Coating shops, furnace builders and pump-stand makers need to open and shut a 150 mm vacuum line from a control cabinet. The valve often sits where nobody can reach it during a run. They need an electric high vacuum butterfly valve for air and dry, non-corrosive gas, mounted in any attitude between two flanges. One switched live feed opens it and another shuts it. It reports both end positions through potential-free contacts. If the mains fails, it stays where it is and can be worked by hand. If something blocks the disc, the drive may stall but must not break. Fitters must be able to renew the disc's seal with hand tools.

| Need | Target or limit |
|---|---|
| Volume; cost to make | 3,000 a year; at most US$450 |
| Line flanges | ISO-F 160: Ø225, eight M10 on Ø200 |
| Line seals | Front: plain flange, 5.3 mm ring held by the valve. Rear: centring ring for a Ø153 recess, bore 150 |
| Pipes | Bore 150, clear for 80 mm beyond each face |
| Length between flanges | At most 40 mm |
| Overall height; mass | At most 450 mm; 14 kg |
| Free area when open | At least 65% of a 150 mm bore |
| Pressure | 1.3 x 10⁻⁵ Pa to 2 bar absolute, from either side |
| Leakage | At most 2 x 10⁻⁶ Pa·l/s |
| Quarter turn | 20 to 35 s, opening against 1 bar |
| Supply | 220 V, 50 Hz, single phase |
| Hand drive | 6 mm hexagon key, at most 8 turns and 5 N·m; survives 10 N·m at the end of travel |
| Temperature | Gas −30 to +150 °C; surroundings to 50 °C |
| Enclosure | IP65 |

---

**What the line does to the valve**

1. **Pressure sets the strength.** Two bar on a 150 bore is 17,670 mm² x 0.2 N/mm² = 3.5 kN, from either side. Disc, stem and bushes must carry it.

2. **Friction sets the torque.** At 1 bar, 1.8 kN on journals of 8 and 9 mm radius costs only about 2 N·m. Sliding the disc's ring into its seat costs more: an estimated 12 N·m greased and up to 42 N·m dry. I design the drive for 50 N·m.

**A seal that the stem does not cut**

3. **The stem lies behind the disc.** A stem in the plane of the seal would break the ring at two places. I put the O-ring's centre 10.8 mm ahead of the stem's axis, so the ring is whole. The seat is a sphere of R74.5 about that axis.

4. **The ring is squeezed 14%.** Its free outer edge swings at 75.26 mm, so the seat takes 0.76 mm out of a 5.3 mm cord. At 20% a dry ring would need an estimated 70 N·m, more than the drive gives. A clamp ring with six M4 screws holds the O-ring, so fitters can change it. Its lip closes over the cord against rushing gas, and small vents empty the groove's corners.

5. **The body is 35 mm thick.** The upper bush bore is Ø20 and the front flange groove is 4 mm deep, which leaves 17.5 − 4 − 10 = 3.5 mm of steel between them. A much thinner body would lose that wall. Neck foot and bottom cover are 34 wide, to clear the line's flanges.

6. **The stem is 18 mm, in 17-4PH.** Half the load, 1.77 kN, acts about 28 mm from the middle of a bush: 49 N·m. At the inner screw holes the flatted section has a modulus near 188 mm³, so the stress is about 265 MPa, against a yield of 725. The disc screws sit at 48 and 64 mm from the centre, close to the bushes, to keep that lever short. The other vacuum parts are 304, with low-temperature FKM rings and PTFE-lined bushes.

7. **Two O-rings in series seal the turning stem** inside the body. The actuator can therefore come off without opening the line.

**Slow, strong and locked without power**

8. **Three spur pairs and a worm.** A bought 10 W, 800 rpm reversible capacitor motor gives 10 / 83.8 = 0.12 N·m. Three 16:64 pairs and a 24:1 worm make 1,536:1. The output turns at 0.52 rpm, a quarter turn in 28.8 s. At 28% overall efficiency the torque is 0.12 x 1,536 x 0.28 = 52 N·m. Spur gears alone would need five stages of 4.3:1 and a brake, because they run backwards under load. The worm's 4.81° lead holds the disc as long as tooth friction exceeds about 0.08.

9. **The motor lies beside the output shaft, parallel to the line.** Stacked above the switches, its 55 mm length would take the height from 404 to 459 mm, over the limit.

10. **The hand key turns the worm itself.** That gives six turns for a quarter turn. The price is that the key also spins the motor, 64 times faster.

11. **A bronze wheel with a throat.** The CuAl10 teeth wrap the case-hardened worm and touch it along lines. Only eleven gaps are cut, since the wheel never makes a full turn.

12. **Switches cut the motor; stops catch the rest.** Four cams work four microswitches: two break the motor's feeds, two signal. No circuit board is needed, which serves the cost aim. Two M8 stop screws catch the wheel's stop 2° past each end.

**Keeping heat, water and mains in their places**

13. **A 52 mm stainless neck** separates the actuator from the hot body. Two 6 mm dowels, 24 mm from the axis, carry the torque: 50 N·m / 48 mm = 1.04 kN each, or 37 MPa.

14. **The case is die-cast A380.** Milling it from solid would cost machine time on every piece. A die at an assumed US$40,000, spread over five years, costs 40,000 / 15,000 = US$2.70 a piece. Cast iron would weigh about 2.7 times as much for the same walls. Nitrile gaskets, 2 mm thick and squeezed to 1.6, seal three covers. Polycarbonate barriers separate the switches, and each cable has its own gland.

**How each family is made**

- Body, disc, clamp ring: turned from 304 bar, then milled, drilled and tapped where needed. The seat is polished.
- Stem: turned, milled and ground. Bottom cover: milled from flat bar, with its spigot turned.
- Neck: sand-cast 304 with draft and machining stock.
- Housing, covers, cams: die-cast with draft; bores and threads machined afterwards where needed.
- Spur gears and pinions: 42CrMo4 bar, hobbed and nitrided. Hubs lie below the tooth roots so that the hob runs out.
- Worm: turned, threaded, carburised and ground. Wheel: turned, with its gaps ball-milled.
- Output shaft: turned, with a broached square socket and chip room beyond it.
- Gear plate and stop: laser-cut, then faced, because their thickness sets end float.
- Gaskets and barriers: die-cut. Plug, window and pointer: moulded.
- Bought: motor, capacitor, microswitches, bearings, bushes, O-rings, terminals, glands and fasteners.

**Order of assembly**

1. Press the stem bushes into the washed body; fit the bottom cover with its ring and thrust washer.
2. Insert the stem with its rings. Screw on the disc, and tighten it only when shut, so that it centres itself.
3. Pick the stem shim for 0.1 mm of float; fit dowels and neck; leak-test.
4. In the housing, fit bushes, worm, wheel with stop, and output shaft.
5. Fit the gear plate with motor and pins, then the gears.
6. Add stop screws, cams, switches, pointer, wiring and gear cover.
7. Bolt the actuator to the neck, with valve and drive in the same position.
8. Set cams and stops; close the top and wiring covers.

**Check against the brief**

- Volume: the processes suit 3,000 a year; machine hours are still to be worked out. Cost: not costed, and must be before release, against US$450; die-cast case, bought motor and plain switches serve it.
- Flanges and line seals: met, with eight Ø12 holes on Ø200, a 4 mm groove for the 5.3 ring and a Ø153 recess. At the rear recess floor the seal sweeps Ø148.3, inside the 150 ring.
- Pipes: met; the disc projects at most 58 mm of the 80 as it swings.
- Length 35 mm of 40, height 404 mm of 450, mass 12.2 kg of 14: met.
- Free area: met, about 72% against 65%, with disc, stem and screw heads deducted.
- Two bar either way: strength met for a steady load, with the stem at 0.37 of yield, the foot bush at 1,770 / (16 x 15) = 7.4 MPa of about 140, and the disc at 56 N·m / (145 x 9² / 6) = 29 MPa of 205. Fatigue at the stem's screw holes must still be worked out; tightness to be tested.
- Lowest pressure and leakage: to be tested.
- Stroke time: met at rated speed, 28.8 s within 20 to 35. Opening against 1 bar: to be tested. A dry ring at 42 N·m leaves little of the 50; the drag of journals and stem rings must be added before release.
- Supply, separate feeds and end signals: met by a 220 V motor, terminals 2 and 3, and dry contacts on 4 to 7.
- Any attitude: met; stem, wheel and worm are held both ways along their axes, and the drive runs in grease, not oil.
- Staying put without power: to be tested under vibration, since greased teeth may have friction only a little above 0.08; if it creeps, the worm needs a smaller lead angle.
- Hand drive: six turns of 8, met. The disc's ring alone takes about 1.5 N·m greased but about 5.1 dry, before the drag of journals and motor is added, so a dry ring would miss the limit: to be tested. The ring must be regreased before it runs dry, at an interval that cycling at 150 °C has to set before release; each time, the valve must leave the line.
- 10 N·m on the key at a stop: at a tooth friction of about 0.15, 82 N·m at the wheel and 82 / 0.017 = 4.8 kN on the screw, but more if the teeth are slicker; to be tested. The wheel's flanks, scaled from the estimate below, reach 550 x √(82 / 50) = 704 MPa of 660: a miss, so the wheel must grow.
- Blocked disc: a stalled motor may give about 100 N·m. The roots of the wheel's teeth then reach an estimated 205 MPa of 340. Their flanks, estimated at 550 MPa of 660 for 50 N·m, rise by √2 to about 780 and may be marked. This stays open: it takes a larger wheel or a torque limiter, unless the buyer, still to be asked, allows marked flanks; to be tested.
- Seal renewal: met with hand tools, but the valve must leave the line.
- Temperatures: to be tested, above all the FKM rings at −30 °C and the actuator over a hot line, once the heat through neck and stem is worked out. Standard FKM usually stops at −20 °C, 10 °C short of the need, so the disc, stem and cover rings are a low-temperature FKM rated for −30 to +150 °C, which costs more.
- IP65: to be tested.

design.py (build123d, millimetres) builds the pieces and their assembly, and ends with product, the parts list, where each made piece names the folder of its shop programs. Its other words: bodies: what moves as one, the first standing still; joins: how the copies of a body hold; joints: a tree, each at 0 in the pose drawn; stops: copies that meet at the end of a range; couples: gears, screws, belts and cables; followers: pushed along until they touch; order: each copy with the way it comes from, and how far; show: about six seconds of the product at work; stands: false if it is held, hung or bolted down; mounted: what a wall, door or bench holds; part_of: the larger machine; yearly: how many are made in a year; spec: the ratings, loads, sizes and flows of such a product; harnesses: wires and cables with their ends, holds and runs, cut to length. Part 1 of 2:

FILE: design.py
"""Electric high vacuum butterfly valve DN150, with a 220 V quarter-turn actuator of 50 N m."""
import math
from collections import namedtuple

from build123d import *


Holes = namedtuple("Holes", "at top d depth")  # places on a face, the face's height, diameter, depth
Groove = namedtuple("Groove", "d at w")  # round a shaft: floor diameter, height of the lower flank, width
FRONT, END, TOP = Plane.XZ, Plane.YZ, Plane.XY
BACK = Plane((0, 0, 0), x_dir=(-1, 0, 0), z_dir=(0, 1, 0))
BOTTOM = Plane((0, 0, 0), x_dir=(1, 0, 0), z_dir=(0, 0, -1))
CENTRE = [(0, 0)]
UP = (Align.CENTER, Align.CENTER, Align.MIN)
CUT = Mode.SUBTRACT
PITCH = {2: 0.4, 2.5: 0.45, 3: 0.5, 4: 0.7, 5: 0.8, 6: 1, 8: 1.25, 16: 1.5}
SINK = {4.5: 8.96, 5.5: 11.2}  # ISO 10642 heads, by clearance hole
CHIP_ROOM = 2  # pitches of drilled hole under a thread
LOCK_WASHERS = {4: (7, 1.2), 5: (9.2, 1.2), 8: (12.7, 2)}  # DIN 7980 and DIN 127: diameter and thickness, by thread
DOWEL_D, DRIVE_DOWEL_D, DOWEL_SUNK, DOWEL_FIT = 4, 6, 8.5, 0.02  # a dowel is tight in one piece and free in the other
LEAD_IN, BUSH_LEAD_IN = 1.4, 0.8  # a bore that takes O-rings, or a bush, is so much wider at its mouth


def polar(radius, angle):
    return radius * math.cos(math.radians(angle)), radius * math.sin(math.radians(angle))


def circle_of(d, count, start=0):
    return [polar(d / 2, start + 360 * k / count) for k in range(count)]


def grid(us, vs):
    return [(u, v) for u in us for v in vs]


def mirrored(half):
    return [(u, -v, *rest) for u, v, *rest in half] + half[::-1]


# Body: GB/T 6070 DN150, the bolt pattern of ISO-F 160
BODY_D, BODY_T, MOUTH_D, FLAT = 225, 35, 150, 108
FLANGE_HOLES = Holes(circle_of(200, 8, 22.5), BODY_T / 2, 12, BODY_T)
FACE_GROOVE, FACE_GROOVE_DEPTH = (156, 171), 4  # takes the line's 5.3 flange ring
CENTRING_D, CENTRING_DEPTH = 153, 4.5
SEAT_R, THROAT_D = 74.5, 146  # a sphere about the stem, which runs out rearward as a cylinder
THROAT_FLARE = 0.4  # the disc's O-ring meets this cone at about 20 degrees as it swings in
GLAND_BORE = Holes(CENTRE, FLAT, 22, 16.5)  # the O-rings of stem and bottom cover seal here
BUSH_L, BUSH_WALL = 15, 1  # both bushes are pressed flush with that bore's floor
UPPER_SEAT, LOWER_SEAT = [Holes(CENTRE, FLAT - GLAND_BORE.depth, d, BUSH_L) for d in (20, 18)]
STEM_PASSAGE = Holes(CENTRE, UPPER_SEAT.top - BUSH_L, 18.3, 4)  # stays behind the band that the disc's O-ring seals on
FOOT_TAPS = Holes(grid((-24, 24), (-10.5, 10.5)), FLAT, 5, 11)
FOOT_DOWELS = Holes(grid((-24, 24), [0]), FLAT, DRIVE_DOWEL_D - DOWEL_FIT, 10)  # they take the actuator's torque
CAP_TAPS = Holes(grid((-18, 18), (-10, 10)), FLAT, 5, 11)

# Radial O-rings, squeezed 20 %
CORD, GROOVE_W, GROOVE_DEPTH = 2.5, 3.2, 2

# Bottom cover: like the neck's foot, it is narrower than the body and clears the line's flanges
CAP_L, CAP_W, CAP_T, CAP_R, CAP_SWING = 50, BODY_T - 1, 7, 3, 65
CAP_HOLES = Holes(CAP_TAPS.at, 0, 5.5, CAP_T)
CAP_SPIGOT, THRUST_BORE, THRUST_T = 6.5, 8.4, 1.6  # a pip on the spigot centres the stem's thrust washer
CAP_SEAL = Groove(GLAND_BORE.d - 2 * GROOVE_DEPTH, CAP_T + 1.6, GROOVE_W)

# Disc: heights count forward from the stem's axis; shut, it lies within the body's faces
OPENING = 30
STROKE, OVERRUN = 90, 2
DISC_D, DISC_BACK, DISC_FRONT, SPIGOT_D = 145, 4, 17, 118
DISH_D, DISH_FLOOR, PIP_D, PIP_TOP, PIP_R, DIMPLE_D = 84, 13, 14, 16, 2, 4
# The O-ring is stretched on and wiped with PFPE vacuum grease; as it slides into the seat, it is squeezed 14 %, less than a static one
SEAL_D, SEAL_CORD, SEAL_AT, SEAL_WALL = 138.3, 5.3, 10.8, 8.4
RING_D, RING_SEAT, RING_BEVEL = 145.6, 14.4, 2.5
RING_LIP, LIP_LAND = 1.5, 0.3  # half a dovetail, which closes outside the cord's centre
RING_TAPS = Holes(circle_of(130, 6), RING_SEAT, 4, 6.5)
RING_HOLES = Holes(RING_TAPS.at, DISC_FRONT, 4.5, DISC_FRONT - RING_SEAT)
VENT, VENT_W, VENT_ANGLE = 0.5, 3.175, 30  # slots under the clamp ring vent the groove's front corner
VENT_HOLES = Holes(circle_of(140, 2, VENT_ANGLE), -DISC_BACK, 1.2, SEAL_WALL - DISC_BACK)  # these its rear corner
DISC_TAPS = Holes(grid([0], (-64, -48, 48, 64)), -DISC_BACK, 5, 6.5)  # blind, and close to the bushes so that the stem bends little

# Stem: heights count from the middle of the bore
STEM_D, STEM_FOOT_D = [seat.d - 2 * BUSH_WALL for seat in (UPPER_SEAT, LOWER_SEAT)]
STEM_FOOT, STEM_STEP, STEM_TOP = CAP_SPIGOT + THRUST_T - FLAT, -73, 176
STEM_FLAT, STEM_SPOT, SPOT_W, VENT_L = 75, 7.5, 12, 17.5
SQUARE, SQUARE_L, SQUARE_LEAD = 14, 18, 2.8  # ISO 5211 square, with a cone that finds the socket
STEM_GLAND = (94.5, FLAT + 0.4)
STEM_SEALS = [CAP_SEAL._replace(at=at) for at in (96.5, 102.3)]
RUN = 0.04  # running play in a bush

# Neck: heights count from the body's flat
FOOT_L, FOOT_W, FOOT_T, NECK_D, NECK_H, TABLE, TABLE_T = 62, CAP_W, 12, 35, 52, 82, 12
EYE_R, EYE_T, SIDE_STOCK = 7, 5, 1.5
EYE_HOLES = Holes(grid((-23.5, 23.5), [18.5]), EYE_T / 2, 9, EYE_T)
NECK_BORE = Holes(CENTRE, NECK_H, 19, NECK_H)
SHIM_SEAT = Holes(CENTRE, 0, 25.5, 1.5)  # a shim on the stem's collar is picked to leave 0.1 of end float
F07 = circle_of(70, 4, 45)  # ISO 5211 F07
F07_HOLES = Holes(F07, NECK_H, 9, TABLE_T)
F07_SEATS = Holes(F07, TABLE_T + 1 - NECK_H, 14, 9)
FOOT_SEATS = Holes(FOOT_TAPS.at, NECK_H, 9.5, NECK_H - 7.5)  # the key reaches them through the table
FOOT_HOLES, NECK_DOWELS = Holes(FOOT_TAPS.at, 0, 5.5, 8), Holes(FOOT_DOWELS.at, 0, DRIVE_DOWEL_D + DOWEL_FIT, 8)

# Housing: places count from the stem's axis at the height of the worm
H_FRONT, H_BACK, H_LEFT, H_END, H_DECK, H_PAD = 55, 46, -96, 88, 45, 48
WALL, DRAFT, SLIDE_DRAFT = 4, 1, 2
BAY, WAIST, BOX_X, BOX_Z = 42, 37, 53, (-44, 41)  # half heights of motor bay and waist; the terminal box
SHOULDER = [(H_LEFT, BAY, 7), (-29, BAY, 6), (-22, WAIST, 6)]
RIM_W, MOTOR_BAY = 12, ((H_LEFT + 1, -25), (1.6 - BAY, BAY - 1.6))  # it steps in behind the rim that takes the cover
DECK, PAD = ((-46, 64), (-50, 40)), ((-44, 44), (-41, 47))
ROOM = [(-92, 32, 3), (-84, 32, 2.5), (-82, 37, 3), (-47, 37, 3), (-45, 32, 2.5), (-30, 32, 3), (-26, 33, 3), (64, 33, 3)]
LEDGE, CHAMBER, CHAMBER_X, BOX_FLOOR = 32, 22, -36, 68  # the gear plate's seat; half height and end of the wheel's room
WELL_BACK = 35  # end of the wells that deck and pad have over that room
COVER_TAPS = Holes(grid((-88, -33.5), (-36, 36)) + grid([69], (-30, 30)), H_FRONT, 5, 9.5)
DECK_TAPS = Holes(grid((-40, 49), (-44, 34)), H_DECK, 5, 8.5)
BOX_TAPS = Holes(grid((-49, 40), (-36, 33)), H_END, 5, 14)
BOX_ROOM = ((WALL - H_FRONT, H_BACK - WALL), (-38.5, 36))
F07_TAPS = Holes(F07, H_PAD, 8, 19)
PLATE_TAPS = Holes(grid((-14, 55), (-27, 27)), LEDGE, 5, 9.5)
DOWEL_HOLES = Holes(grid([40], (-27, 27)), LEDGE - 1, DOWEL_D - DOWEL_FIT, 8)
SEAL_BORE = Holes(CENTRE, H_PAD, 35, 8)  # the lower bush passes it without touching
LOWER_BORE = Holes(CENTRE, H_PAD - SEAL_BORE.depth, 34, 16)  # ends in a shoulder
UPPER_BORE = Holes(CENTRE, -CHAMBER, 23, 11)
FLANGE_SEAT = Holes(CENTRE, 1 - CHAMBER, 31, 1)
SHAFT_PASSAGE = Holes(CENTRE, LOWER_BORE.top - LOWER_BORE.depth, FLANGE_SEAT.d, 3.5)
HUB_TOP = CHAMBER + UPPER_BORE.depth
STOP_TAPS = Holes(grid((-17, 17), [15]), H_BACK + 1, 8, 15)
GLAND_TAPS = Holes(grid([-77], (-20, 11)), H_BACK + 4, 16, 9)  # M16 x 1.5, one for the mains cable and one for the signals
LEAD_HOLE = Holes([(-24.5, 28.5)], CHAMBER + WALL, 8, 6)
WIRE_HOLES = Holes(grid((-10, 5.5, 21), [30.5]), BOX_FLOOR - WALL, 8, 7)
EARTH_TAP = Holes([(-44, -8)], BOX_FLOOR + 8, 4, 8.2)

# Covers and gaskets
FLANGE_T, SKIN, GASKET, SQUEEZE = 6, 3, 2, 0.8
COVER_OUTLINE = mirrored(SHOULDER + [(76, WAIST, 7)])
PANEL = mirrored([(-91, 12, 3), (-69, 31, 3), (46, 31, 3), (70, 14, 3)])
PANEL_ROOM = mirrored([(-87, 10, 3), (-67, 28, 3), (44, 28, 3), (63, 14, 3)])
PANEL_H, BAND_H, BAND_W, PORT_BOSS_D, PORT_H = 9.5, 11, 22, 38, 15
WORM_X = 36
PORT = Holes([(WORM_X, 0)], PORT_H, 16, SKIN)  # for the hand key, under the plug
HOOD_TOP, HOOD_H, SKIRT = ((-35, 57), (-44, 34)), 34, 4
WINDOW_D, WINDOW_T, WINDOW_SINK = 44, 2, 1.5
SIGHT = Holes(CENTRE, HOOD_H - WINDOW_SINK, 37, SKIN - WINDOW_SINK)
LID_H = 13.5
BOX_TAPER = (H_FRONT + H_BACK) * math.tan(math.radians(DRAFT))
LID_OUTLINE = [(-H_FRONT, BOX_Z[0], 4), (H_BACK, BOX_Z[0] + BOX_TAPER, 4), (H_BACK, BOX_Z[1] - BOX_TAPER, 4), (-H_FRONT, BOX_Z[1], 4)]
PLUG_D, PLUG_T = 26, 4

# Spur gears, 64 : 1; depths count forward from the stem's axis
MODULE, PINION_Z, GEAR_Z, SHIFT, BACKLASH = 0.8, 16, 64, 0.3, 0.06
CENTRES = MODULE * (PINION_Z + GEAR_Z) / 2
MOTOR_X, FIRST_X, SECOND_X = (WORM_X - k * CENTRES for k in (3, 2, 1))
PLATE_T = 8.5
PLATE_OUTLINE = mirrored([(-85, 25, 6), (-30, 25, 4), (-23, 32, 4), (62, 32, 7)])
PIN_D, PIN_L, TIGHT = 6, 29.8, 0.03
PIN_CLIP = Groove(5.7, 27.9, 0.8)  # DIN 471
PIN_HOLES = Holes(grid((FIRST_X, SECOND_X), [0]), 0, PIN_D, PLATE_T)
PLATE_HOLES, PLATE_DOWELS = Holes(PLATE_TAPS.at, 0, 5.5, PLATE_T), Holes(DOWEL_HOLES.at, 0, DOWEL_D + DOWEL_FIT, PLATE_T)
MOTOR_D, MOTOR_L, MOTOR_PILOT, MOTOR_SHAFT, MOTOR_FLAT, MOTOR_PCD = 60, 55, 18, 6, 2.5, 48
MOTOR_SEAT = Holes([(MOTOR_X, 0)], 0, MOTOR_PILOT, PLATE_T)
MOTOR_HOLES = Holes([(MOTOR_X + u, v) for u, v in circle_of(MOTOR_PCD, 4, 45)], PLATE_T, 4.5, PLATE_T)
PINION_W, PINION_BORE, GEAR_W, GEAR_BORE, SPACER_L = 8, 8, 5, 10, 6
MOTOR_PINION_AT, MOTOR_PINION_L, PINION_HUB_D = 44.5, 16, 11
PINION_HUB = PINION_HUB_D + TIGHT, PINION_W + GEAR_W  # the spur gear is pressed on it
PINION_TAP = Holes([(0, 4)], PINION_HUB_D / 2, 2.5, 4.5)
DRIVE_GEAR_W, DRIVE_GEAR_L, DRIVE_HUB_D, HUB_FILLET = 6, 10.1, 15, 0.8
TRAIN_AT = LEDGE + PLATE_T + 0.15

# Worm and wheel, 24 : 1; the lead angle locks it; all teeth are greased
WORM_MODULE, WHEEL_Z, LEAD_ANGLE, WORM_BACKLASH = 2, 24, 4.81, 0.3
LEAD = math.pi * WORM_MODULE / math.cos(math.radians(LEAD_ANGLE))
WHEEL_R = WHEEL_Z * LEAD / math.tau
WORM_R = WORM_X - WHEEL_R
WORM_TIP, WORM_ROOT = WORM_R + WORM_MODULE, WORM_R - 1.25 * WORM_MODULE
WORM_HALF, WORM_NECK_D, WORM_SHOULDERS, WORM_ENDS = 13, 13.5, (-33, 29), (-41, 63.5)
BEARING_BORE, BEARING_D, BEARING_W, BEARING_RELIEF = 10, 26, 8, 21  # angular contact bearings 7000, face to face
BEARING_SHIM = 0.5  # picked to leave the pair no end play
DRIVE_GEAR_AT = WORM_SHOULDERS[1] + BEARING_W
WORM_CLIP = Groove(9.6, DRIVE_GEAR_AT + DRIVE_GEAR_L, 1.1)  # DIN 471
REAR_SEAT = Holes([(WORM_X, 0)], WORM_SHOULDERS[0], BEARING_D, BEARING_W + BEARING_SHIM)
REAR_RELIEF = REAR_SEAT._replace(d=BEARING_RELIEF, depth=REAR_SEAT.depth + 1)
FRONT_SEAT, FRONT_RELIEF = Holes(REAR_SEAT.at, 0, BEARING_D, DRIVE_GEAR_AT - LEDGE), Holes(REAR_SEAT.at, 0, BEARING_RELIEF, PLATE_T)
HEX_SOCKET, HEX_DEPTH = 6.08, 8  # ISO 4762 socket for the 6 mm hand key
HEX_PILOT = Holes(CENTRE, WORM_ENDS[1], 6.2, 11)
Key = namedtuple("Key", "w length seat sunk proud at")  # DIN 6885: length of its seat, depths of the keyways in shaft and hub, place of the middle
GEAR_KEY = Key(3, 10, 13, 1.8, 1.4, DRIVE_GEAR_AT + DRIVE_GEAR_L / 2)  # square ends, so that it bears along the whole hub
WHEEL_KEY = Key(6, 25, 25, 3.5, 2.8, -2.5)
WHEEL_D, WHEEL_W, WHEEL_HUB_D, WHEEL_FOOT, WHEEL_TOP, WHEEL_BORE = 54, 16, 42, -16, 11.3, 22
WHEEL_GAPS = [90 + 360 * k / WHEEL_Z for k in range(-5, 6)]
WHEEL_DOWELS = Holes([polar(16, angle) for angle in (-40, 40)], WHEEL_TOP, DRIVE_DOWEL_D - DOWEL_FIT, 10)  # they drive the stop

# Output shaft and stop
LOWER_D, UPPER_D, CAM_BORE, COLLAR_L, SHAFT_TOP = 30, 20, 10, 6, 70
SHAFT_FOOT, SEAT_TOP, CAMS_AT = 0.5 - H_PAD, CHAMBER - 1.7, 37
OUTPUT_SEAL = Groove(SEAL_BORE.d - 2 * GROOVE_DEPTH, SHAFT_FOOT + (COLLAR_L - GROOVE_W) / 2, GROOVE_W)
OUTPUT_CLIP = Groove(19, HUB_TOP + 1, 1.3)  # DIN 471
SOCKET = SQUARE + 0.1
SOCKET_PILOT = Holes(CENTRE, -SHAFT_FOOT, 14.5, 22)
STOP_T, STOP_R, STOP_ARM, STOP_BORE, STOP_SCREW_L = 9, 16, 26, 23, 40
STOP_DOWELS = Holes(WHEEL_DOWELS.at, STOP_T, DRIVE_DOWEL_D + DOWEL_FIT, STOP_T)

# Switches, cams, pointer and terminals
SWITCH_T, SWITCH_HINGE, SWITCH_SWING = 6.4, (-8.6, 7.6), 10.5
SWITCH_TAGS, SWITCH_HOLES = {"COM": -8, "NO": 0.8, "NC": 8}, grid((-4.75, 4.75), [0])
SWITCH_TRIP, OVERTRAVEL = 14.8, 0.6  # from the line of its holes, the roller is free at 16.8, trips at 14.8 and bottoms at 14
BARRIER, BARRIER_T = ((-13, 13), (-14, 7.3)), 1  # one under each switch: over 10 of creepage from the mains tags to the signal tags
CAM_R, LOBE_R, LOBE, RAMP, CAM_T = 10, 12.7, 15, 18, SWITCH_T + BARRIER_T
CAM_HOLE, CAM_TAP, CAM_SCREW_L = Holes(CENTRE, CAM_T, CAM_BORE, CAM_T), Holes([(0, CAM_T / 2)], CAM_R, 3, 6.5), 5
SWITCH_AT = (LOBE_R + SWITCH_TRIP - OVERTRAVEL, -7)
SWITCH_TAPS = Holes([(SWITCH_AT[0], SWITCH_AT[1] + u) for u, _ in SWITCH_HOLES], CAMS_AT - BARRIER_T / 2, 2, 5.6)
SWITCHES = {"open limit": -STROKE - 21, "shut limit": 21, "open signal": -STROKE - 19, "shut signal": 19}  # each lobe's angle when shut
DIAL_D, DIAL_T = 35, 2
DIAL_TAP = Holes(CENTRE, SHAFT_TOP, 4, 7.5)
CAPACITOR_TAP = Holes([(-18, -33.5)], WAIST + 2, 4, 7)
CLIP_TAPS = Holes([(-10, 20), (33, 15)], HUB_TOP, 4, 6.7)  # two P-clips hold the mains wires
CLIP_TURNS, CLIP_EYE, CLIP_T = (0, -45), (10, 3.2), 2.4
STRIP_AT, POLES, POLE_PITCH, STRIP_W, STRIP_H, POLE_H = (-4, -1), 8, 8, 16.5, 6.4, 3.4
STRIP_TAPS = Holes([(STRIP_AT[0] + k * POLE_PITCH, STRIP_AT[1]) for k in (-3, 3)], BOX_FLOOR, 2.5, 6)

VALVE_Z = CAP_T + FLAT
DRIVE_Z = VALVE_Z + FLAT + NECK_H + H_PAD


# Features that many pieces share
def rounded(corners):
    """The face within corners (u, v, radius)."""
    with BuildSketch() as shape:
        Polygon(*[c[:2] for c in corners], align=None)
        for u, v, radius in [c for c in corners if c[2]]:
            fillet(shape.vertices().sort_by_distance((u, v))[0], radius)
    return shape.sketch


def oblong(us, vs, radius):
    (u0, u1), (v0, v1) = sorted(us), sorted(vs)
    return rounded([(u0, v0, radius), (u1, v0, radius), (u1, v1, radius), (u0, v1, radius)])


def drafted(shape, side, start, end, angle=SLIDE_DRAFT, edge=0, mode=Mode.ADD):
    """A pad or pocket that narrows from height start to height end, with its far edge rounded."""
    base = Plane(side.offset(start).origin, z_dir=side.z_dir * (end - start))
    along = Axis(base.origin, base.z_dir)
    with BuildPart() as pad:
        extrude(side.offset(start) * shape, abs(end - start), dir=base.z_dir)
        draft(pad.faces().filter_by(along, reverse=True), base, angle)
        if edge:
            fillet(pad.edges().group_by(along)[-1], edge)
    add(pad.part, mode=mode)


def bosses(side, places, d, start, end, angle=SLIDE_DRAFT):
    """Round bosses, d across at their tops."""
    with Locations(side.offset(start)), Locations(*places):
        Cone(d / 2 + (end - start) * math.tan(math.radians(angle)), d / 2, end - start, align=UP)


def turned(profile, mode=Mode.ADD):
    with BuildSketch(Plane.XZ) as section:
        Polygon(*profile, align=None)
    revolve(section.sketch, Axis.Z, mode=mode)


def shaft_profile(start, *steps):
    """The outline of steps (diameter, end); each outer corner has a 0.5 chamfer."""
    radii, points = [0, *[d / 2 for d, _ in steps], 0], []
    for k, (d, end) in enumerate(steps):
        r = d / 2
        points += [(r - 0.5, start), (r, start + 0.5)] if r > radii[k] + 0.5 else [(r, start)]
        points += [(r, end - 0.5), (r - 0.5, end)] if r > radii[k + 2] + 0.5 else [(r, end)]
        start = end
    return points


def shaft(profile):
    turned([(0, profile[0][1]), *profile, (0, profile[-1][1])])


def drill(side, *sets):
    for holes in sets:
        with Locations(side.offset(holes.top - holes.depth)), Locations(*holes.at):
            Cylinder(holes.d / 2, holes.depth, align=UP, mode=CUT)


def core_pins(side, *sets, angle=3):
    """Pins that form holes, d across at the top and wider toward their feet."""
    slope = math.tan(math.radians(angle))
    return [side * Pos(*p, h.top - h.depth) * Solid.make_cone(h.d / 2 + slope * h.depth, h.d / 2, h.depth) for h in sets for p in h.at]


def core_of(thread):
    pitch = PITCH[thread.d]
    return thread._replace(d=round(thread.d - pitch, 1), depth=thread.depth + CHIP_ROOM * pitch)


def tap(side, *sets):
    drill(side, *sets, *map(core_of, sets))


def countersink(side, holes):
    with Locations(side.offset(holes.top)), Locations(*holes.at):
        CounterSinkHole(holes.d / 2, SINK[holes.d] / 2, counter_sink_angle=90)


def chamfered_bore(side, bore, wider=LEAD_IN):
    with Locations(side.offset(bore.top)):
        CounterSinkHole(bore.d / 2, (bore.d + wider) / 2, bore.depth, 60)


def groove(diameters, start, length, side=TOP):
    with BuildSketch(side.offset(start)) as ring:
        Circle(diameters[1] / 2)
        Circle(diameters[0] / 2, mode=CUT)
    extrude(ring.sketch, length, mode=CUT)


def shaft_grooves(*grooves):
    for d, at, w in grooves:
        groove((d, 2 * d), at, w)


def key_seat(key, shaft_d):
    with BuildSketch(END.offset(shaft_d / 2 - key.sunk)) as slot, Locations((0, key.at)):
        SlotOverall(key.seat, key.w, rotation=90)
    extrude(slot.sketch, key.w, mode=CUT)


def keyed_bore(key, d):
    Cylinder(d / 2, 100, mode=CUT)
    Box(d / 2 + key.proud, key.w, 100, align=(Align.MIN, Align.CENTER, Align.CENTER), mode=CUT)


def gear_radii(teeth, shift):
    """Root, pitch and tip radius."""
    return [MODULE * (teeth / 2 + k) for k in (shift - 1.25, 0, shift + 1)]


def involute(teeth, shift):
    """A 20 degree gear's section, with a gap on +x."""
    root, pitch, tip = gear_radii(teeth, shift)
    pressure = math.radians(20)
    base = pitch * math.cos(pressure)
    foot = max(root, base)
    thick = MODULE * (math.pi / 2 + 2 * shift * math.tan(pressure)) - BACKLASH

    def flank(tooth, side, radius):
        roll = math.acos(min(base / radius, 1))
        half = thick / 2 / pitch + math.tan(pressure) - pressure - math.tan(roll) + roll
        return polar(radius, 360 * (tooth + 0.5) / teeth + side * math.degrees(half))

    with BuildSketch() as section:
        with BuildLine():
            for k in range(teeth):
                for side in (-1, 1):
                    ThreePointArc(*[flank(k, side, r) for r in (foot, (foot + tip) / 2, tip)])
                    if foot > root:
                        Line(flank(k, side, root), flank(k, side, foot))
                RadiusArc(flank(k, -1, tip), flank(k, 1, tip), -tip)
                RadiusArc(flank(k, 1, root), flank(k + 1, -1, root), -root)
        make_face()
    return section.sketch


# The valve
RIM_PROFILE = shaft_profile(-BODY_T / 2, (BODY_D, BODY_T / 2))
MOUTH_PROFILE = [(THROAT_D / 2, -math.sqrt(SEAT_R**2 - THROAT_D**2 / 4)), (THROAT_D / 2 + THROAT_FLARE, 0.5 - BODY_T / 2), (MOUTH_D / 2, -BODY_T / 2)]
CENTRING_FLOOR = BODY_T / 2 - CENTRING_DEPTH
CENTRING_PROFILE = [(CENTRING_D / 2 + 0.3, BODY_T / 2), (CENTRING_D / 2, BODY_T / 2 - 0.3), (CENTRING_D / 2, CENTRING_FLOOR),
                    (SEAT_R + 0.5, CENTRING_FLOOR), (SEAT_R, CENTRING_FLOOR - 0.5), (SEAT_R, 0)]


def make_body():
    with BuildPart() as body:
        with BuildSketch():
            with BuildLine():
                Polyline(*MOUTH_PROFILE, *RIM_PROFILE, *CENTRING_PROFILE)
                RadiusArc(CENTRING_PROFILE[-1], MOUTH_PROFILE[0], SEAT_R)
            make_face()
        revolve(axis=Axis.Y)
        Box(2 * BODY_D, 2 * BODY_T, 2 * FLAT, mode=Mode.INTERSECT)
        groove(FACE_GROOVE, BODY_T / 2, -FACE_GROOVE_DEPTH, FRONT)
        drill(FRONT, FLANGE_HOLES)
        drill(TOP, Holes(CENTRE, FLAT, LOWER_SEAT.d, 2 * FLAT), STEM_PASSAGE, FOOT_DOWELS)
        for side, seat, taps in ((TOP, UPPER_SEAT, FOOT_TAPS), (BOTTOM, LOWER_SEAT, CAP_TAPS)):
            chamfered_bore(side, GLAND_BORE)
            chamfered_bore(side, seat, BUSH_LEAD_IN)
            tap(side, taps)
    return body.part


CAP_PROFILE = shaft_profile(0, (CAP_SWING, CAP_T), (GLAND_BORE.d - 0.2, CAP_T + CAP_SPIGOT), (THRUST_BORE - 0.2, CAP_T + CAP_SPIGOT + 1.1))


def make_bottom_cover():
    with BuildPart() as cover:
        shaft(CAP_PROFILE)
        with BuildSketch():
            RectangleRounded(CAP_L, CAP_W, CAP_R)
        extrude(amount=CAP_L, mode=Mode.INTERSECT)
        shaft_grooves(CAP_SEAL)
        countersink(BOTTOM, CAP_HOLES)
    return cover.part


DISC_PROFILE = [(DISC_D / 2 - 0.5, DISC_BACK), (DISC_D / 2, DISC_BACK + 0.5), (DISC_D / 2, SEAL_WALL - 0.3), (DISC_D / 2 - 0.3, SEAL_WALL),
                (SEAL_D / 2, SEAL_WALL), (SEAL_D / 2, RING_SEAT), (SPIGOT_D / 2 - 0.05, RING_SEAT), (SPIGOT_D / 2 - 0.05, DISC_FRONT - 0.5),
                (SPIGOT_D / 2 - 0.55, DISC_FRONT)]
VENT_SLOTS = list(zip(*[circle_of(d + VENT_W, 2, VENT_ANGLE) for d in (SEAL_D + 1, SPIGOT_D)]))


def make_disc():
    with BuildPart() as disc:
        turned([(0, DISC_BACK), *DISC_PROFILE, (DISH_D / 2, DISC_FRONT), (DISH_D / 2, DISH_FLOOR), (0, DISH_FLOOR)])
        with BuildSketch(Plane.XZ):  # the pip
            add(rounded([(0, DISH_FLOOR, 0), (PIP_D / 2, DISH_FLOOR, 0), (PIP_D / 2, PIP_TOP, PIP_R), (DIMPLE_D / 2, PIP_TOP, 0), (0, PIP_TOP - DIMPLE_D / 2, 0)]))
        revolve(axis=Axis.Z)
        with BuildSketch(TOP.offset(RING_SEAT)):
            for mouth, end in VENT_SLOTS:
                SlotCenterPoint(mouth, end, VENT_W)
        extrude(amount=-VENT, mode=CUT)
        drill(BOTTOM, VENT_HOLES)
        tap(TOP, RING_TAPS)
        tap(BOTTOM, DISC_TAPS)
    return disc.part


LIP_TIP = RING_SEAT - RING_LIP
RING_INSIDE = [(SPIGOT_D / 2, DISC_FRONT), (SPIGOT_D / 2, RING_SEAT + 0.8), (SPIGOT_D / 2 + 0.8, RING_SEAT), (RING_D / 2 - LIP_LAND - RING_LIP, RING_SEAT),
               (RING_D / 2 - LIP_LAND, LIP_TIP)]
RING_OUTSIDE = [(RING_D / 2, LIP_TIP), (RING_D / 2, LIP_TIP + 0.6), (RING_D / 2 - RING_BEVEL, DISC_FRONT)]


def make_clamp_ring():
    with BuildPart() as ring:
        turned(RING_INSIDE + RING_OUTSIDE)
        countersink(TOP, RING_HOLES)
    return ring.part


STEM_HOLES = Holes(DISC_TAPS.at, DISC_BACK, 5.5, DISC_BACK + STEM_D / 2)
JOURNALS = [(STEM_FOOT_D - RUN, STEM_FOOT, STEM_STEP), (STEM_D - RUN, STEM_STEP, STEM_GLAND[0])]


def stem_profile(stock=0):
    steps = [(d + 2 * stock, end) for d, _, end in JOURNALS] + [(GLAND_BORE.d - 0.4, STEM_GLAND[1]), (STEM_D, STEM_TOP)]
    return shaft_profile(STEM_FOOT, *steps)[:-2] + [(STEM_D / 2, STEM_TOP - SQUARE_LEAD), (STEM_D / 2 - SQUARE_LEAD, STEM_TOP)]


def make_stem():
    with BuildPart() as stem:
        shaft(stem_profile())
        shaft_grooves(*STEM_SEALS)
        with Locations(FRONT.offset(DISC_BACK)):  # the disc's seat
            Box(STEM_D, 2 * STEM_FLAT, STEM_D, align=UP, mode=CUT)
        with Locations(BACK.offset(STEM_SPOT)), Locations(*DISC_TAPS.at):  # flats under the screws' heads
            Box(STEM_D, SPOT_W, STEM_D, align=UP, mode=CUT)
        for d, way in ((STEM_D, 1), (STEM_FOOT_D, -1)):  # flats on the unloaded side vent the rooms behind the bushes
            with Locations(END.offset(d / 2 - VENT)), Locations((0, way * (STEM_FLAT + VENT_L / 2))):
                Box(d, VENT_L, d, align=UP, mode=CUT)
        drill(FRONT, STEM_HOLES)
        with Locations((0, 0, STEM_TOP - SQUARE_L)), PolarLocations(SQUARE, 4):
            Box(SQUARE, SQUARE, SQUARE_L, align=UP, mode=CUT)
    return stem.part


def neck_casting(stock=2):
    under, r = NECK_H - TABLE_T, NECK_D / 2
    with BuildPart() as neck:
        with BuildSketch(Plane.XZ):  # the column flares into foot and table
            add(oblong((-r - 3, r + 3), (FOOT_T - 3, under + 3), 1))
            add(oblong((r, r + 9), (FOOT_T - 0.5, under + 0.5), 3), mode=CUT)
            split(bisect_by=Plane.YZ)
        revolve(axis=Axis.Z)
        Box(TABLE, FOOT_W, NECK_H, align=UP, mode=Mode.INTERSECT)
        x, z = EYE_HOLES.at[1]
        eyes = rounded([(-x - EYE_R, 4, 1), (x + EYE_R, 4, 1), (x + EYE_R, z + 4, EYE_R), (0, z + 21, 1), (-x - EYE_R, z + 4, EYE_R)])
        for way in (-1, 1):
            drafted(eyes, FRONT, 0, way * EYE_T / 2, 3)
            for length, width, heights, extra in ((FOOT_L, FOOT_W, (-stock, FOOT_T), SIDE_STOCK), (TABLE + 1, TABLE, (under, NECK_H + stock), 0)):
                with BuildPart() as slab:
                    drafted(oblong((-length / 2, length / 2), heights, 0), FRONT, 0, way * (width / 2 + extra), DRAFT)
                    fillet(slab.edges().filter_by(Axis.Z).group_by(lambda e: abs(e.center().Y))[-1], 3 + extra)
    return neck.part


def make_neck():
    with BuildPart() as neck:
        add(neck_casting())
        Box(2 * TABLE, 2 * TABLE, NECK_H, align=UP, mode=Mode.INTERSECT)
        with GridLocations(1, 2 * FOOT_W, 1, 2):  # the foot is milled to width
            Box(TABLE, FOOT_W, FOOT_T, align=UP, mode=CUT)
        drill(TOP, NECK_BORE, F07_HOLES, FOOT_SEATS)
        drill(BOTTOM, F07_SEATS, FOOT_HOLES, NECK_DOWELS, SHIM_SEAT)
        drill(FRONT, EYE_HOLES)
    return neck.part


# The actuator's case
def inset(extent, by):
    return [(low + by, high - by) for low, high in extent]


def housing_casting():
    """The core draws forward; slides form the deck, the pad and the terminal box."""
    low, high = BOX_Z
    floor, rib = CHAMBER + WALL, 31.2
    box = [(BOX_X - 2, -WAIST, 2), (BOX_X, low, 4.5), (H_END + 20, low, 6), (H_END + 20, high, 6), (BOX_X + 8, high, 4.5), (BOX_X + 4, WAIST, 2)]
    with BuildPart() as housing:
        drafted(rounded([(MOTOR_X, -WAIST, 4), *box, (MOTOR_X, WAIST, 4)]), FRONT, H_FRONT, -H_BACK, DRAFT, 2)
        drafted(oblong(*MOTOR_BAY, 7), FRONT, H_FRONT, -H_BACK, DRAFT, 5)
        split(bisect_by=END.offset(H_END), keep=Keep.BOTTOM)
        drafted(rounded(COVER_OUTLINE), FRONT, H_FRONT, H_FRONT - RIM_W, DRAFT)
        for side, extent, top in ((TOP, DECK, H_DECK), (BOTTOM, PAD, H_PAD)):
            way = side.y_dir.Y
            with BuildPart():
                drafted(oblong(*extent, 5), side, top, WAIST - 3, -SLIDE_DRAFT)
                drafted(oblong(*inset(extent, WALL + 2), 3), side, top, WAIST - 3, mode=CUT)
            drafted(oblong(*inset(extent, WALL), 3), side, top, WAIST - 2, edge=1, mode=CUT)
            drafted(oblong((CHAMBER_X + 5, extent[0][1] - 5), (way * (5 - LEDGE), way * WELL_BACK), 3), side, WAIST, floor, edge=1.5, mode=CUT)
            x, z = COVER_TAPS.at[3]  # a hump keeps the cover's middle screw blind
            drafted(oblong((x - 4.5, x + 4.5), (way * (8.5 - H_FRONT), way * (14 - H_FRONT)), 1), side, WAIST - 3, z + 4.5)
            for x in {x for x, _ in PLATE_TAPS.at + DOWEL_HOLES.at if x < extent[0][1]}:  # ribs behind the gear plate's screws and dowels
                drafted(oblong((x - 5.5, x + 5.5), (way * (2 - LEDGE), way * -17), 4), side, floor - 1, rib)
        with BuildPart(mode=CUT):  # lightens the heel of the terminal box
            drafted(oblong((PAD[0][1] + 1, BOX_FLOOR - WALL), (-WELL_BACK, LEDGE - WALL), 3), BOTTOM, -low, floor, edge=1)
            drafted(oblong((BOX_X + WALL, BOX_FLOOR - SKIN), (WALL - H_BACK, H_FRONT - WALL), 2), BOTTOM, -low, WAIST - 1, edge=1)
            drafted(oblong((PAD[0][1] - 5, BOX_FLOOR), (17, H_FRONT), 3), BOTTOM, floor - 1, rib, edge=1, mode=CUT)
        bosses(BOTTOM, CENTRE, SEAL_BORE.d + 7, floor - 1, H_PAD, 1.5)
        bosses(BOTTOM, F07, 16, floor - 1, H_PAD, 1.5)
        for x, v in F07[1:3]:  # webs tie the left bosses to the wall
            drafted(oblong((CHAMBER_X + 2, x), (v - 7, v + 7), 1), BOTTOM, floor - 1, WAIST - 2)
        bosses(TOP, CENTRE, UPPER_BORE.d + 8, floor - 1, HUB_TOP)
        bosses(TOP, DECK_TAPS.at[:3], 11.5, WAIST - 3, H_DECK)
        bosses(TOP, DECK_TAPS.at[3:], 10, floor - 1, H_DECK, 1.5)
        x, y = DECK_TAPS.at[2]
        bosses(TOP, [(x, y - 4)], 8, WAIST - 1, H_DECK - 3, 5)
        bosses(TOP, CLIP_TAPS.at, 9, floor - 1, CLIP_TAPS.top)
        x, y = SWITCH_AT
        drafted(oblong((x - 4, x + 3), (y - 9, y + 9), 2), TOP, floor - 1, SWITCH_TAPS.top)
        x, y = CAPACITOR_TAP.at[0]
        drafted(oblong((x - 6, x + 40), (y - 6, y + 6), 4), TOP, WAIST - 3, CAPACITOR_TAP.top)
        drafted(oblong(*BOX_ROOM, 4), END, H_END, BOX_FLOOR, edge=0.6, mode=CUT)
        drafted(oblong((-29, 31), (floor - 1, BOX_ROOM[1][1]), 3), END, H_END, WIRE_HOLES.top, mode=CUT)
        for y, z in BOX_TAPS.at:
            ys, zs = (y - math.copysign(6.5, y), y + math.copysign(5, y)), (z - math.copysign(6.5, z), z + math.copysign(5.5, z))
            drafted(oblong(ys, zs, 3), END, BOX_FLOOR - 1, H_END)
        for x, z in COVER_TAPS.at[4:]:
            drafted(oblong((1 - H_FRONT, 16 - H_FRONT), (z - math.copysign(6, z), z + math.copysign(9.5, z)), 2), END, BOX_FLOOR - 1, x + 5)
        bosses(END, EARTH_TAP.at, 9, BOX_FLOOR - 1, EARTH_TAP.top)
        for way in (-1, 1):  # two grooves keep the back wall even
            drafted(oblong((2 - BOX_FLOOR, -CHAMBER_X - 2), (way * floor, way * (WAIST - 4.5)), 2), BACK, H_BACK, WELL_BACK + SKIN, 4, 1, CUT)
        bosses(BACK, STOP_TAPS.at, 16, H_BACK - 1, STOP_TAPS.top)
        bosses(BACK, GLAND_TAPS.at, 21, H_BACK - 1, GLAND_TAPS.top)
        with BuildPart(mode=CUT):  # motor bay, gear room and the wheel's lower room behind it
            drafted(rounded(mirrored(ROOM)), FRONT, H_FRONT, WALL - H_BACK, DRAFT, 1)
            for way in (-1, 1):
                drafted(oblong((CHAMBER_X, H_END), (way * CHAMBER, way * 60), 3), FRONT, LEDGE - 1, -H_BACK, -DRAFT, mode=CUT)
        bosses(FRONT, PLATE_TAPS.at, 9, LEDGE - 2, LEDGE)
        bosses(FRONT, REAR_SEAT.at, BEARING_D + 2 * WALL, 1 - H_BACK, REAR_SEAT.top)
        bosses(FRONT, STOP_TAPS.at, 16, 1 - H_BACK, REAR_SEAT.top)
        (left, z), (right, _) = STOP_TAPS.at  # webs lead the stop screws' thrust into the floor and the bearing's boss
        for xs, zs in (((left - 3, left + 3), (-CHAMBER - 1, z)), ((right - 1, right + 12), (2, z + 2))):
            drafted(oblong(xs, zs, 1), FRONT, 1 - H_BACK, REAR_SEAT.top)
    return housing.part


def make_housing():
    with BuildPart() as housing:
        add(housing_casting())
        drill(FRONT, REAR_SEAT, REAR_RELIEF, DOWEL_HOLES)
        tap(FRONT, COVER_TAPS, PLATE_TAPS)
        chamfered_bore(BOTTOM, SEAL_BORE)
        chamfered_bore(BOTTOM, LOWER_BORE, BUSH_LEAD_IN)
        drill(BOTTOM, SHAFT_PASSAGE, FLANGE_SEAT, UPPER_BORE)
        tap(BOTTOM, F07_TAPS)
        drill(TOP, LEAD_HOLE, CAPACITOR_TAP)
        tap(TOP, DECK_TAPS, SWITCH_TAPS, CLIP_TAPS)
        drill(END, WIRE_HOLES, STRIP_TAPS)
        tap(END, BOX_TAPS, EARTH_TAP)
        drill(BACK, STOP_TAPS, GLAND_TAPS)
    return housing.part


def cover_holes(taps):
    return Holes(taps.at, FLANGE_T, taps.d + 0.6, FLANGE_T)


def make_gear_cover():
    with BuildPart() as cover:
        drafted(rounded(COVER_OUTLINE), TOP, 0, FLANGE_T, edge=1)
        drafted(rounded(PANEL), TOP, FLANGE_T, PANEL_H, 25)
        fillet(cover.faces().filter_by(Axis.Z).sort_by(Axis.Z)[1].inner_wires().edges(), 1)
        drafted(oblong((-88.5, WORM_X), (-BAND_W / 2, BAND_W / 2), 2), TOP, PANEL_H, BAND_H, 25)
        bosses(TOP, [(WORM_X, 0)], PORT_BOSS_D - 2, PANEL_H, PORT_H, 10)
        with BuildSketch(TOP.offset(PANEL_H).shift_origin((WORM_X, 0, PANEL_H))):  # raised arrows: the two ways to turn the key
            with BuildLine():
                arc = CenterArc((0, 0), 22.5, 35, 48)
            SlotArc(arc, 1.6)
            Polygon(polar(20.3, 80), polar(25, 80), polar(22.5, 98), align=None)
            mirror(about=Plane.XZ)
        extrude(amount=0.8)
        drafted(rounded(PANEL_ROOM), TOP, 0, PANEL_H - SKIN, 4, 1.5, CUT)
        with BuildPart(mode=CUT) as well, Locations(*PORT.at):
            Cone(PORT_BOSS_D / 2 - 3, PORT_BOSS_D / 2 - 4.5, PORT_H - SKIN, align=UP)
            fillet(well.edges().sort_by(Axis.Z)[-1], 1)
        add(core_pins(TOP, PORT, cover_holes(COVER_TAPS)), mode=CUT)
    return cover.part


def screw_notch(u, v, reach, corner=True):
    """The room round a cover's screw, open to the nearest edge or corner."""
    du, dv = math.copysign(1, u), math.copysign(1, v)
    return oblong((u - du * reach, u + du * (30 if corner else reach)), (v - dv * reach, v + dv * 30), reach - 0.5)


def make_top_cover():
    with BuildPart() as cover:
        for height, extent, radius in ((0, DECK, 5), (SKIRT, inset(DECK, 0.2), 4.8), (HOOD_H, HOOD_TOP, 4)):
            with BuildSketch(TOP.offset(height)):
                add(oblong(*extent, radius))
        loft(ruled=True)
        fillet(cover.edges().group_by(Axis.Z)[-1], 2)
        for x, y in DECK_TAPS.at:
            drafted(screw_notch(x, y, 5.9, x < 0), TOP, HOOD_H + 1, FLANGE_T, DRAFT, 0.6, CUT)
        with BuildPart(mode=CUT) as room:
            for height, extent in ((0, inset(DECK, 3.5)), (HOOD_H - SKIN, inset(HOOD_TOP, 2))):
                with BuildSketch(TOP.offset(height)):
                    add(oblong(*extent, 3))
            loft()
            fillet(room.edges().group_by(Axis.Z)[-1], 1)
            for x, y in DECK_TAPS.at:
                drafted(screw_notch(x, y, 5.3 + 2.5), TOP, 0, HOOD_H, -SLIDE_DRAFT, mode=CUT)
        drill(TOP, Holes(CENTRE, HOOD_H, WINDOW_D + 1.2, WINDOW_SINK))
        add(core_pins(TOP, SIGHT, cover_holes(DECK_TAPS)), mode=CUT)
    return cover.part


def make_wiring_cover():
    with BuildPart() as cover:
        drafted(rounded(LID_OUTLINE), TOP, 0, LID_H, edge=3.4)
        for u, v in BOX_TAPS.at:
            drafted(screw_notch(u, v, 5.8), TOP, LID_H + 1, FLANGE_T, 3, 0.6, CUT)
        with BuildPart(mode=CUT):
            drafted(oblong(*BOX_ROOM, 4), TOP, 0, LID_H - SKIN, 3, 1.5)
            for u, v in BOX_TAPS.at:
                drafted(screw_notch(u, v, 5.3 + 2.5), TOP, 0, LID_H, -3, mode=CUT)
        add(core_pins(TOP, cover_holes(BOX_TAPS)), mode=CUT)
    return cover.part


def gasket(outside, opening, taps):
    with BuildPart() as sheet:
        with BuildSketch():
            add(outside)
            add(opening, mode=CUT)
            with Locations(*taps.at):
                Circle(taps.d / 2 + 3.3)
                Circle(taps.d / 2 + 0.1, mode=CUT)
        extrude(amount=GASKET)
    return sheet.part


def make_gear_gasket():
    return gasket(rounded(COVER_OUTLINE), rounded(mirrored(ROOM)), COVER_TAPS)


def make_top_gasket():
    return gasket(oblong(*DECK, 5), oblong(*inset(DECK, WALL), 3), DECK_TAPS)


def make_wiring_gasket():
    return gasket(rounded(LID_OUTLINE), oblong(*BOX_ROOM, 4), BOX_TAPS)


def make_plug():
    r, stem = PLUG_D / 2, PORT.d / 2 + 0.4
    bead = [(stem - 1, -6), (stem + 0.4, -SKIN - 1), (stem + 0.4, -SKIN - 0.5), (stem, -SKIN - 0.1)]  # catches behind the cover
    grip = [(5.8, PLUG_T), (5.2, PLUG_T + 1.5), (2.8, PLUG_T + 1.5), (2.4, PLUG_T - 1)]  # a raised ring round a blind hole
    with BuildPart() as plug:
        turned([(0, 0), (stem - 2.5, 0), (stem - 2.3, -6), *bead, (stem, 0), (r, 0), (r - 0.2, PLUG_T - 1), (r - 1.2, PLUG_T),
                *grip, (0, PLUG_T - 1)])
    return plug.part


def make_window():
    with BuildPart() as window:
        Cylinder(WINDOW_D / 2, WINDOW_T, align=UP)
        with PolarLocations(15.5, 5, 0, STROKE, endpoint=True):  # ticks from shut to open
            Box(4, 1, 0.3, align=UP, mode=CUT)
    return window.part


def make_pointer():
    with BuildPart() as pointer:
        hub = CAM_BORE / 2 + 0.1
        turned([(0, 0), (hub, 0), (hub + 0.1, -3), (hub + 1.4, -3), (hub + 1.5, 0), (DIAL_D / 2, 0), (DIAL_D / 2 - 0.02, DIAL_T), (0, DIAL_T)])
        with BuildSketch(TOP.offset(DIAL_T)):  # the arrow lies as the disc does
            Polygon((6, -3), (16.5, -0.4), (16.5, 0.4), (6, 3), align=None)
            with Locations((-11, 0)):
                Rectangle(10, 2)
        extrude(amount=0.6)
        drill(TOP, Holes(CENTRE, DIAL_T, DIAL_TAP.d + 0.5, DIAL_T))
    return pointer.part


# The drive
def make_gear_plate():
    with BuildPart() as plate:
        extrude(rounded(PLATE_OUTLINE), PLATE_T)
        drill(BOTTOM, PLATE_HOLES, PLATE_DOWELS, PIN_HOLES, MOTOR_SEAT, FRONT_SEAT, FRONT_RELIEF)
        countersink(TOP, MOTOR_HOLES)
    return plate.part


PIN_STEPS = [(PIN_D + TIGHT, PLATE_T - 0.5), (PIN_D - RUN, PIN_L)]


def make_gear_pin():
    with BuildPart() as pin:
        shaft(shaft_profile(0, *PIN_STEPS))
        shaft_grooves(PIN_CLIP)
    return pin.part


def make_motor_pinion():
    with BuildPart() as pinion:
        Cylinder(PINION_HUB_D / 2, MOTOR_PINION_L, align=UP)
        extrude(TOP.offset(MOTOR_PINION_L - PINION_W) * involute(PINION_Z, shift=SHIFT), PINION_W)
        drill(TOP, Holes(CENTRE, MOTOR_PINION_L, MOTOR_SHAFT, MOTOR_PINION_L))
        drill(END, PINION_TAP)
    return pinion.part


def make_pinion():
    with BuildPart() as pinion:
        extrude(involute(PINION_Z, shift=SHIFT), PINION_W)
        shaft(shaft_profile(0, PINION_HUB))
        drill(TOP, Holes(CENTRE, PINION_W + GEAR_W, PINION_BORE, PINION_W + GEAR_W))
    return pinion.part


def make_spur_gear():
    with BuildPart() as gear:
        extrude(involute(GEAR_Z, shift=-SHIFT), GEAR_W)
        drill(TOP, Holes(CENTRE, GEAR_W, PINION_HUB_D, GEAR_W))
    return gear.part


def make_drive_gear():
    with BuildPart() as gear:
        Cylinder(DRIVE_HUB_D / 2, DRIVE_GEAR_L, align=UP)
        extrude(TOP.offset(DRIVE_GEAR_L - DRIVE_GEAR_W) * involute(GEAR_Z, shift=-SHIFT), DRIVE_GEAR_W)
        fillet(gear.faces().filter_by(Axis.Z).sort_by(Axis.Z)[1].inner_wires().edges(), HUB_FILLET)
        keyed_bore(GEAR_KEY, GEAR_BORE)
    return gear.part


WORM_STEPS = [(BEARING_BORE + 0.01, WORM_SHOULDERS[0]), (WORM_NECK_D, -WORM_HALF), (2 * WORM_TIP, WORM_HALF), (WORM_NECK_D, WORM_SHOULDERS[1]),
              (BEARING_BORE + 0.01, DRIVE_GEAR_AT), (GEAR_BORE - 0.02, WORM_ENDS[1])]


def worm_gap(radius):
    """Half the width of the worm's groove."""
    return LEAD / 4 + (radius - WORM_R) * math.tan(math.radians(20))


def make_worm():
    with BuildPart() as one_turn:
        with BuildLine():
            Helix(LEAD, LEAD, WORM_R)
        with BuildSketch(Plane.XZ):
            Polygon(*mirrored([(r, worm_gap(r)) for r in (WORM_ROOT, WORM_TIP + 0.3)]), align=None)
        sweep(is_frenet=True)
    with BuildPart() as worm:
        shaft(shaft_profile(WORM_ENDS[0], *WORM_STEPS))
        for k in range(-3, 3):
            add(one_turn.part.moved(Pos(0, 0, k * LEAD)), mode=CUT)
        key_seat(GEAR_KEY, GEAR_BORE)
        shaft_grooves(WORM_CLIP)
        chamfered_bore(TOP, HEX_PILOT)
        hexagon(HEX_SOCKET, WORM_ENDS[1], -HEX_DEPTH, CUT)
    return worm.part


THROAT_R = WORM_R - WORM_MODULE
WHEEL_PROFILE = shaft_profile(WHEEL_FOOT, (WHEEL_HUB_D, -WHEEL_W / 2), (WHEEL_D, WHEEL_W / 2), (WHEEL_HUB_D, WHEEL_TOP))


def wheel_flank(height, reach, side):
    """The wheel's point that the worm touches at that height, so far from the worm's axis: there the flank's normal meets the pitch point."""
    r = math.hypot(reach, height)
    along = LEAD * math.atan2(height, reach) / math.tau + side * (LEAD / 2 - worm_gap(r) + WORM_BACKLASH / 2)
    slope = -LEAD * height / math.tau / r**2 - side * math.tan(math.radians(20)) * reach / r
    x, y = WORM_X - reach, (WORM_R - reach) / slope
    return polar(math.hypot(x, y), math.degrees(math.atan2(y, x) - (y - along) / WHEEL_R))


def wheel_gap(height):
    """Flank, root and flank of the tooth gap on +x, at that height."""
    root, foot, tip = [math.sqrt(r**2 - height**2) for r in (WORM_TIP + 0.25 * WORM_MODULE, WORM_TIP, THROAT_R - 0.2 + 0.04 * height**2)]
    left, right = [[wheel_flank(height, foot + (tip - foot) * k, side) for k in (0, 0.57, 1)] for side in (-1, 1)]
    with BuildLine() as outline:
        ThreePointArc(*left[::-1])
        ThreePointArc(left[0], (Vector(left[0]) + right[0]).normalized() * (WORM_X - root), right[0])
        ThreePointArc(*right)
    return outline.wire()


def make_worm_wheel():
    """Throated: each gap is the envelope of the worm's thread, so that the flanks touch along lines."""
    with BuildPart() as gap:
        for height in [(WHEEL_W + 1) * k / 6 for k in range(-3, 4)]:
            outline = wheel_gap(height)
            with BuildSketch(TOP.offset(height)):
                with BuildLine():
                    add(outline)
                    RadiusArc(outline @ 0, outline @ 1, -WHEEL_R)
                make_face()
        loft()
    with BuildPart() as wheel:
        shaft(WHEEL_PROFILE)
        Torus(WORM_X, THROAT_R, mode=CUT)
        with Locations(*[Rot(0, 0, angle) for angle in WHEEL_GAPS]):
            add(gap.part, mode=CUT)
        keyed_bore(WHEEL_KEY, WHEEL_BORE)
        drill(TOP, WHEEL_DOWELS)
    return wheel.part


OUTPUT_STEPS = [(SEAL_BORE.d - 0.4, SHAFT_FOOT + COLLAR_L), (LOWER_D - RUN, WHEEL_FOOT), (WHEEL_BORE - 0.02, SEAT_TOP), (UPPER_D - RUN, CAMS_AT),
                (CAM_BORE - RUN, SHAFT_TOP)]

def make_output_shaft():
    with BuildPart() as output:
        shaft(shaft_profile(SHAFT_FOOT, *OUTPUT_STEPS))
        shaft_grooves(OUTPUT_SEAL, OUTPUT_CLIP)
        key_seat(WHEEL_KEY, WHEEL_BORE)
        tap(TOP, DIAL_TAP)
        drill(BOTTOM, SOCKET_PILOT)
        with Locations((0, 0, SHAFT_FOOT)):
            Box(SOCKET, SOCKET, SQUARE_L, rotation=(0, 0, 45), align=UP, mode=CUT)
    return output.part


def make_stop():
    swing = STROKE / 2 + OVERRUN
    heel = -STOP_R / math.cos(math.radians(swing))
    u, v = polar(4 * STOP_ARM, 90 - swing)
    with BuildPart() as stop:
        with BuildSketch() as sector:
            add(rounded([(heel, 0, STOP_R), *mirrored([(heel + u, v, 0)])]))
            Circle(STOP_ARM, mode=Mode.INTERSECT)
            fillet(sector.vertices().group_by(lambda corner: abs(corner.Y))[-1], 1)
            Circle(STOP_BORE / 2, mode=CUT)
        extrude(amount=STOP_T)
        drill(TOP, STOP_DOWELS)
    return stop.part


def cam_blank():
    with BuildPart() as cam:
        with BuildSketch():
            with BuildLine():
                lobe = CenterArc((0, 0), LOBE_R, -LOBE, 2 * LOBE)
                heel = CenterArc((0, 0), CAM_R, LOBE + RAMP, 360 - 2 * (LOBE + RAMP))
                Line(lobe @ 1, heel @ 0)
                Line(heel @ 1, lobe @ 0)
            make_face()
        extrude(amount=CAM_T, taper=1.5)
    return cam.part


def make_cam():
    with BuildPart() as cam:
        add(cam_blank())
        drill(TOP, CAM_HOLE)
        drill(BACK, CAM_TAP)
    return cam.part


def make_switch_barrier():
    with BuildPart() as barrier:
        extrude(oblong(*BARRIER, 2), BARRIER_T)
        drill(TOP, Holes(SWITCH_HOLES, BARRIER_T, 3, BARRIER_T))
    return barrier.part


# Bought parts
def hexagon(across, start, length, mode=Mode.ADD):
    with BuildSketch(TOP.offset(start)) as section:
        RegularPolygon(across / 2, 6, major_radius=False)
    extrude(section.sketch, length, mode=mode)


def shank(d, length):
    return [(0, -length), (0.4 * d, -length), (d / 2, 0.1 * d - length)]


def make_cap_screw(d, length, vent=0):
    head, key = {2: (3.8, 1.5), 5: (8.5, 4), 8: (13, 6)}[d]
    with BuildPart() as screw:
        turned([*shank(d, length), (d / 2, 0), (head / 2, 0), (head / 2, 0.9 * d), (head / 2 - 0.1 * d, d), (0, d)])
        hexagon(key, d, -0.55 * d, CUT)
        if vent:
            Hole(vent / 2)
    return screw.part


def make_countersunk_screw(d, length, vent=0):
    with BuildPart() as screw:
        turned([*shank(d, length), (d / 2, -0.62 * d), (1.12 * d, 0), (0, 0)])
        hexagon((d + 1) / 2, 0, -0.44 * d, CUT)
        if vent:
            Hole(vent / 2)
    return screw.part


def make_pan_screw(d, length):
    head, high = {2.5: (5, 2.1), 4: (8, 3.1), 5: (9.5, 3.7)}[d]
    with BuildPart() as screw:
        turned([*shank(d, length), (d / 2, 0), (head / 2, 0), (head / 2, high), (0, high)])
        fillet(screw.edges().filter_by(GeomType.CIRCLE).sort_by(Axis.Z)[-1], 0.55 * high)
        with Locations((0, 0, high)), PolarLocations(0, 2, 0, 180):
            Box(head / 2, d / 5, 1.2 * high, mode=CUT)
    return screw.part


def make_set_screw(d, length):
    with BuildPart() as screw:
        turned([*shank(d, length), (d / 2, 0), (0, 0)])
        hexagon(d / 2, 0, -d / 2, CUT)
    return screw.part


def make_locknut():
    with BuildPart() as nut:
        turned([(4, 0), (6.5, 0), (7.6, 0.8), (7.6, 6), (6.5, 6.8), (4, 6.8)])
        hexagon(13, 0, 6.8, Mode.INTERSECT)
    return nut.part


def make_sleeve(bore, d, length):
    with BuildPart() as sleeve:
        Cylinder(d / 2, length, align=UP)
        Hole(bore / 2)
    return sleeve.part


def make_bearing_ring(d):
    gap = math.copysign(RUN / 2, d - BEARING_RELIEF)
    with BuildPart() as ring:
        turned([(d / 2, 0), (d / 2, BEARING_W), (10.3 + gap, BEARING_W), (7.7 + gap, 0)])
    return ring.part


def make_lock_washer(d):
    return make_sleeve(d + 0.1, *LOCK_WASHERS[d])
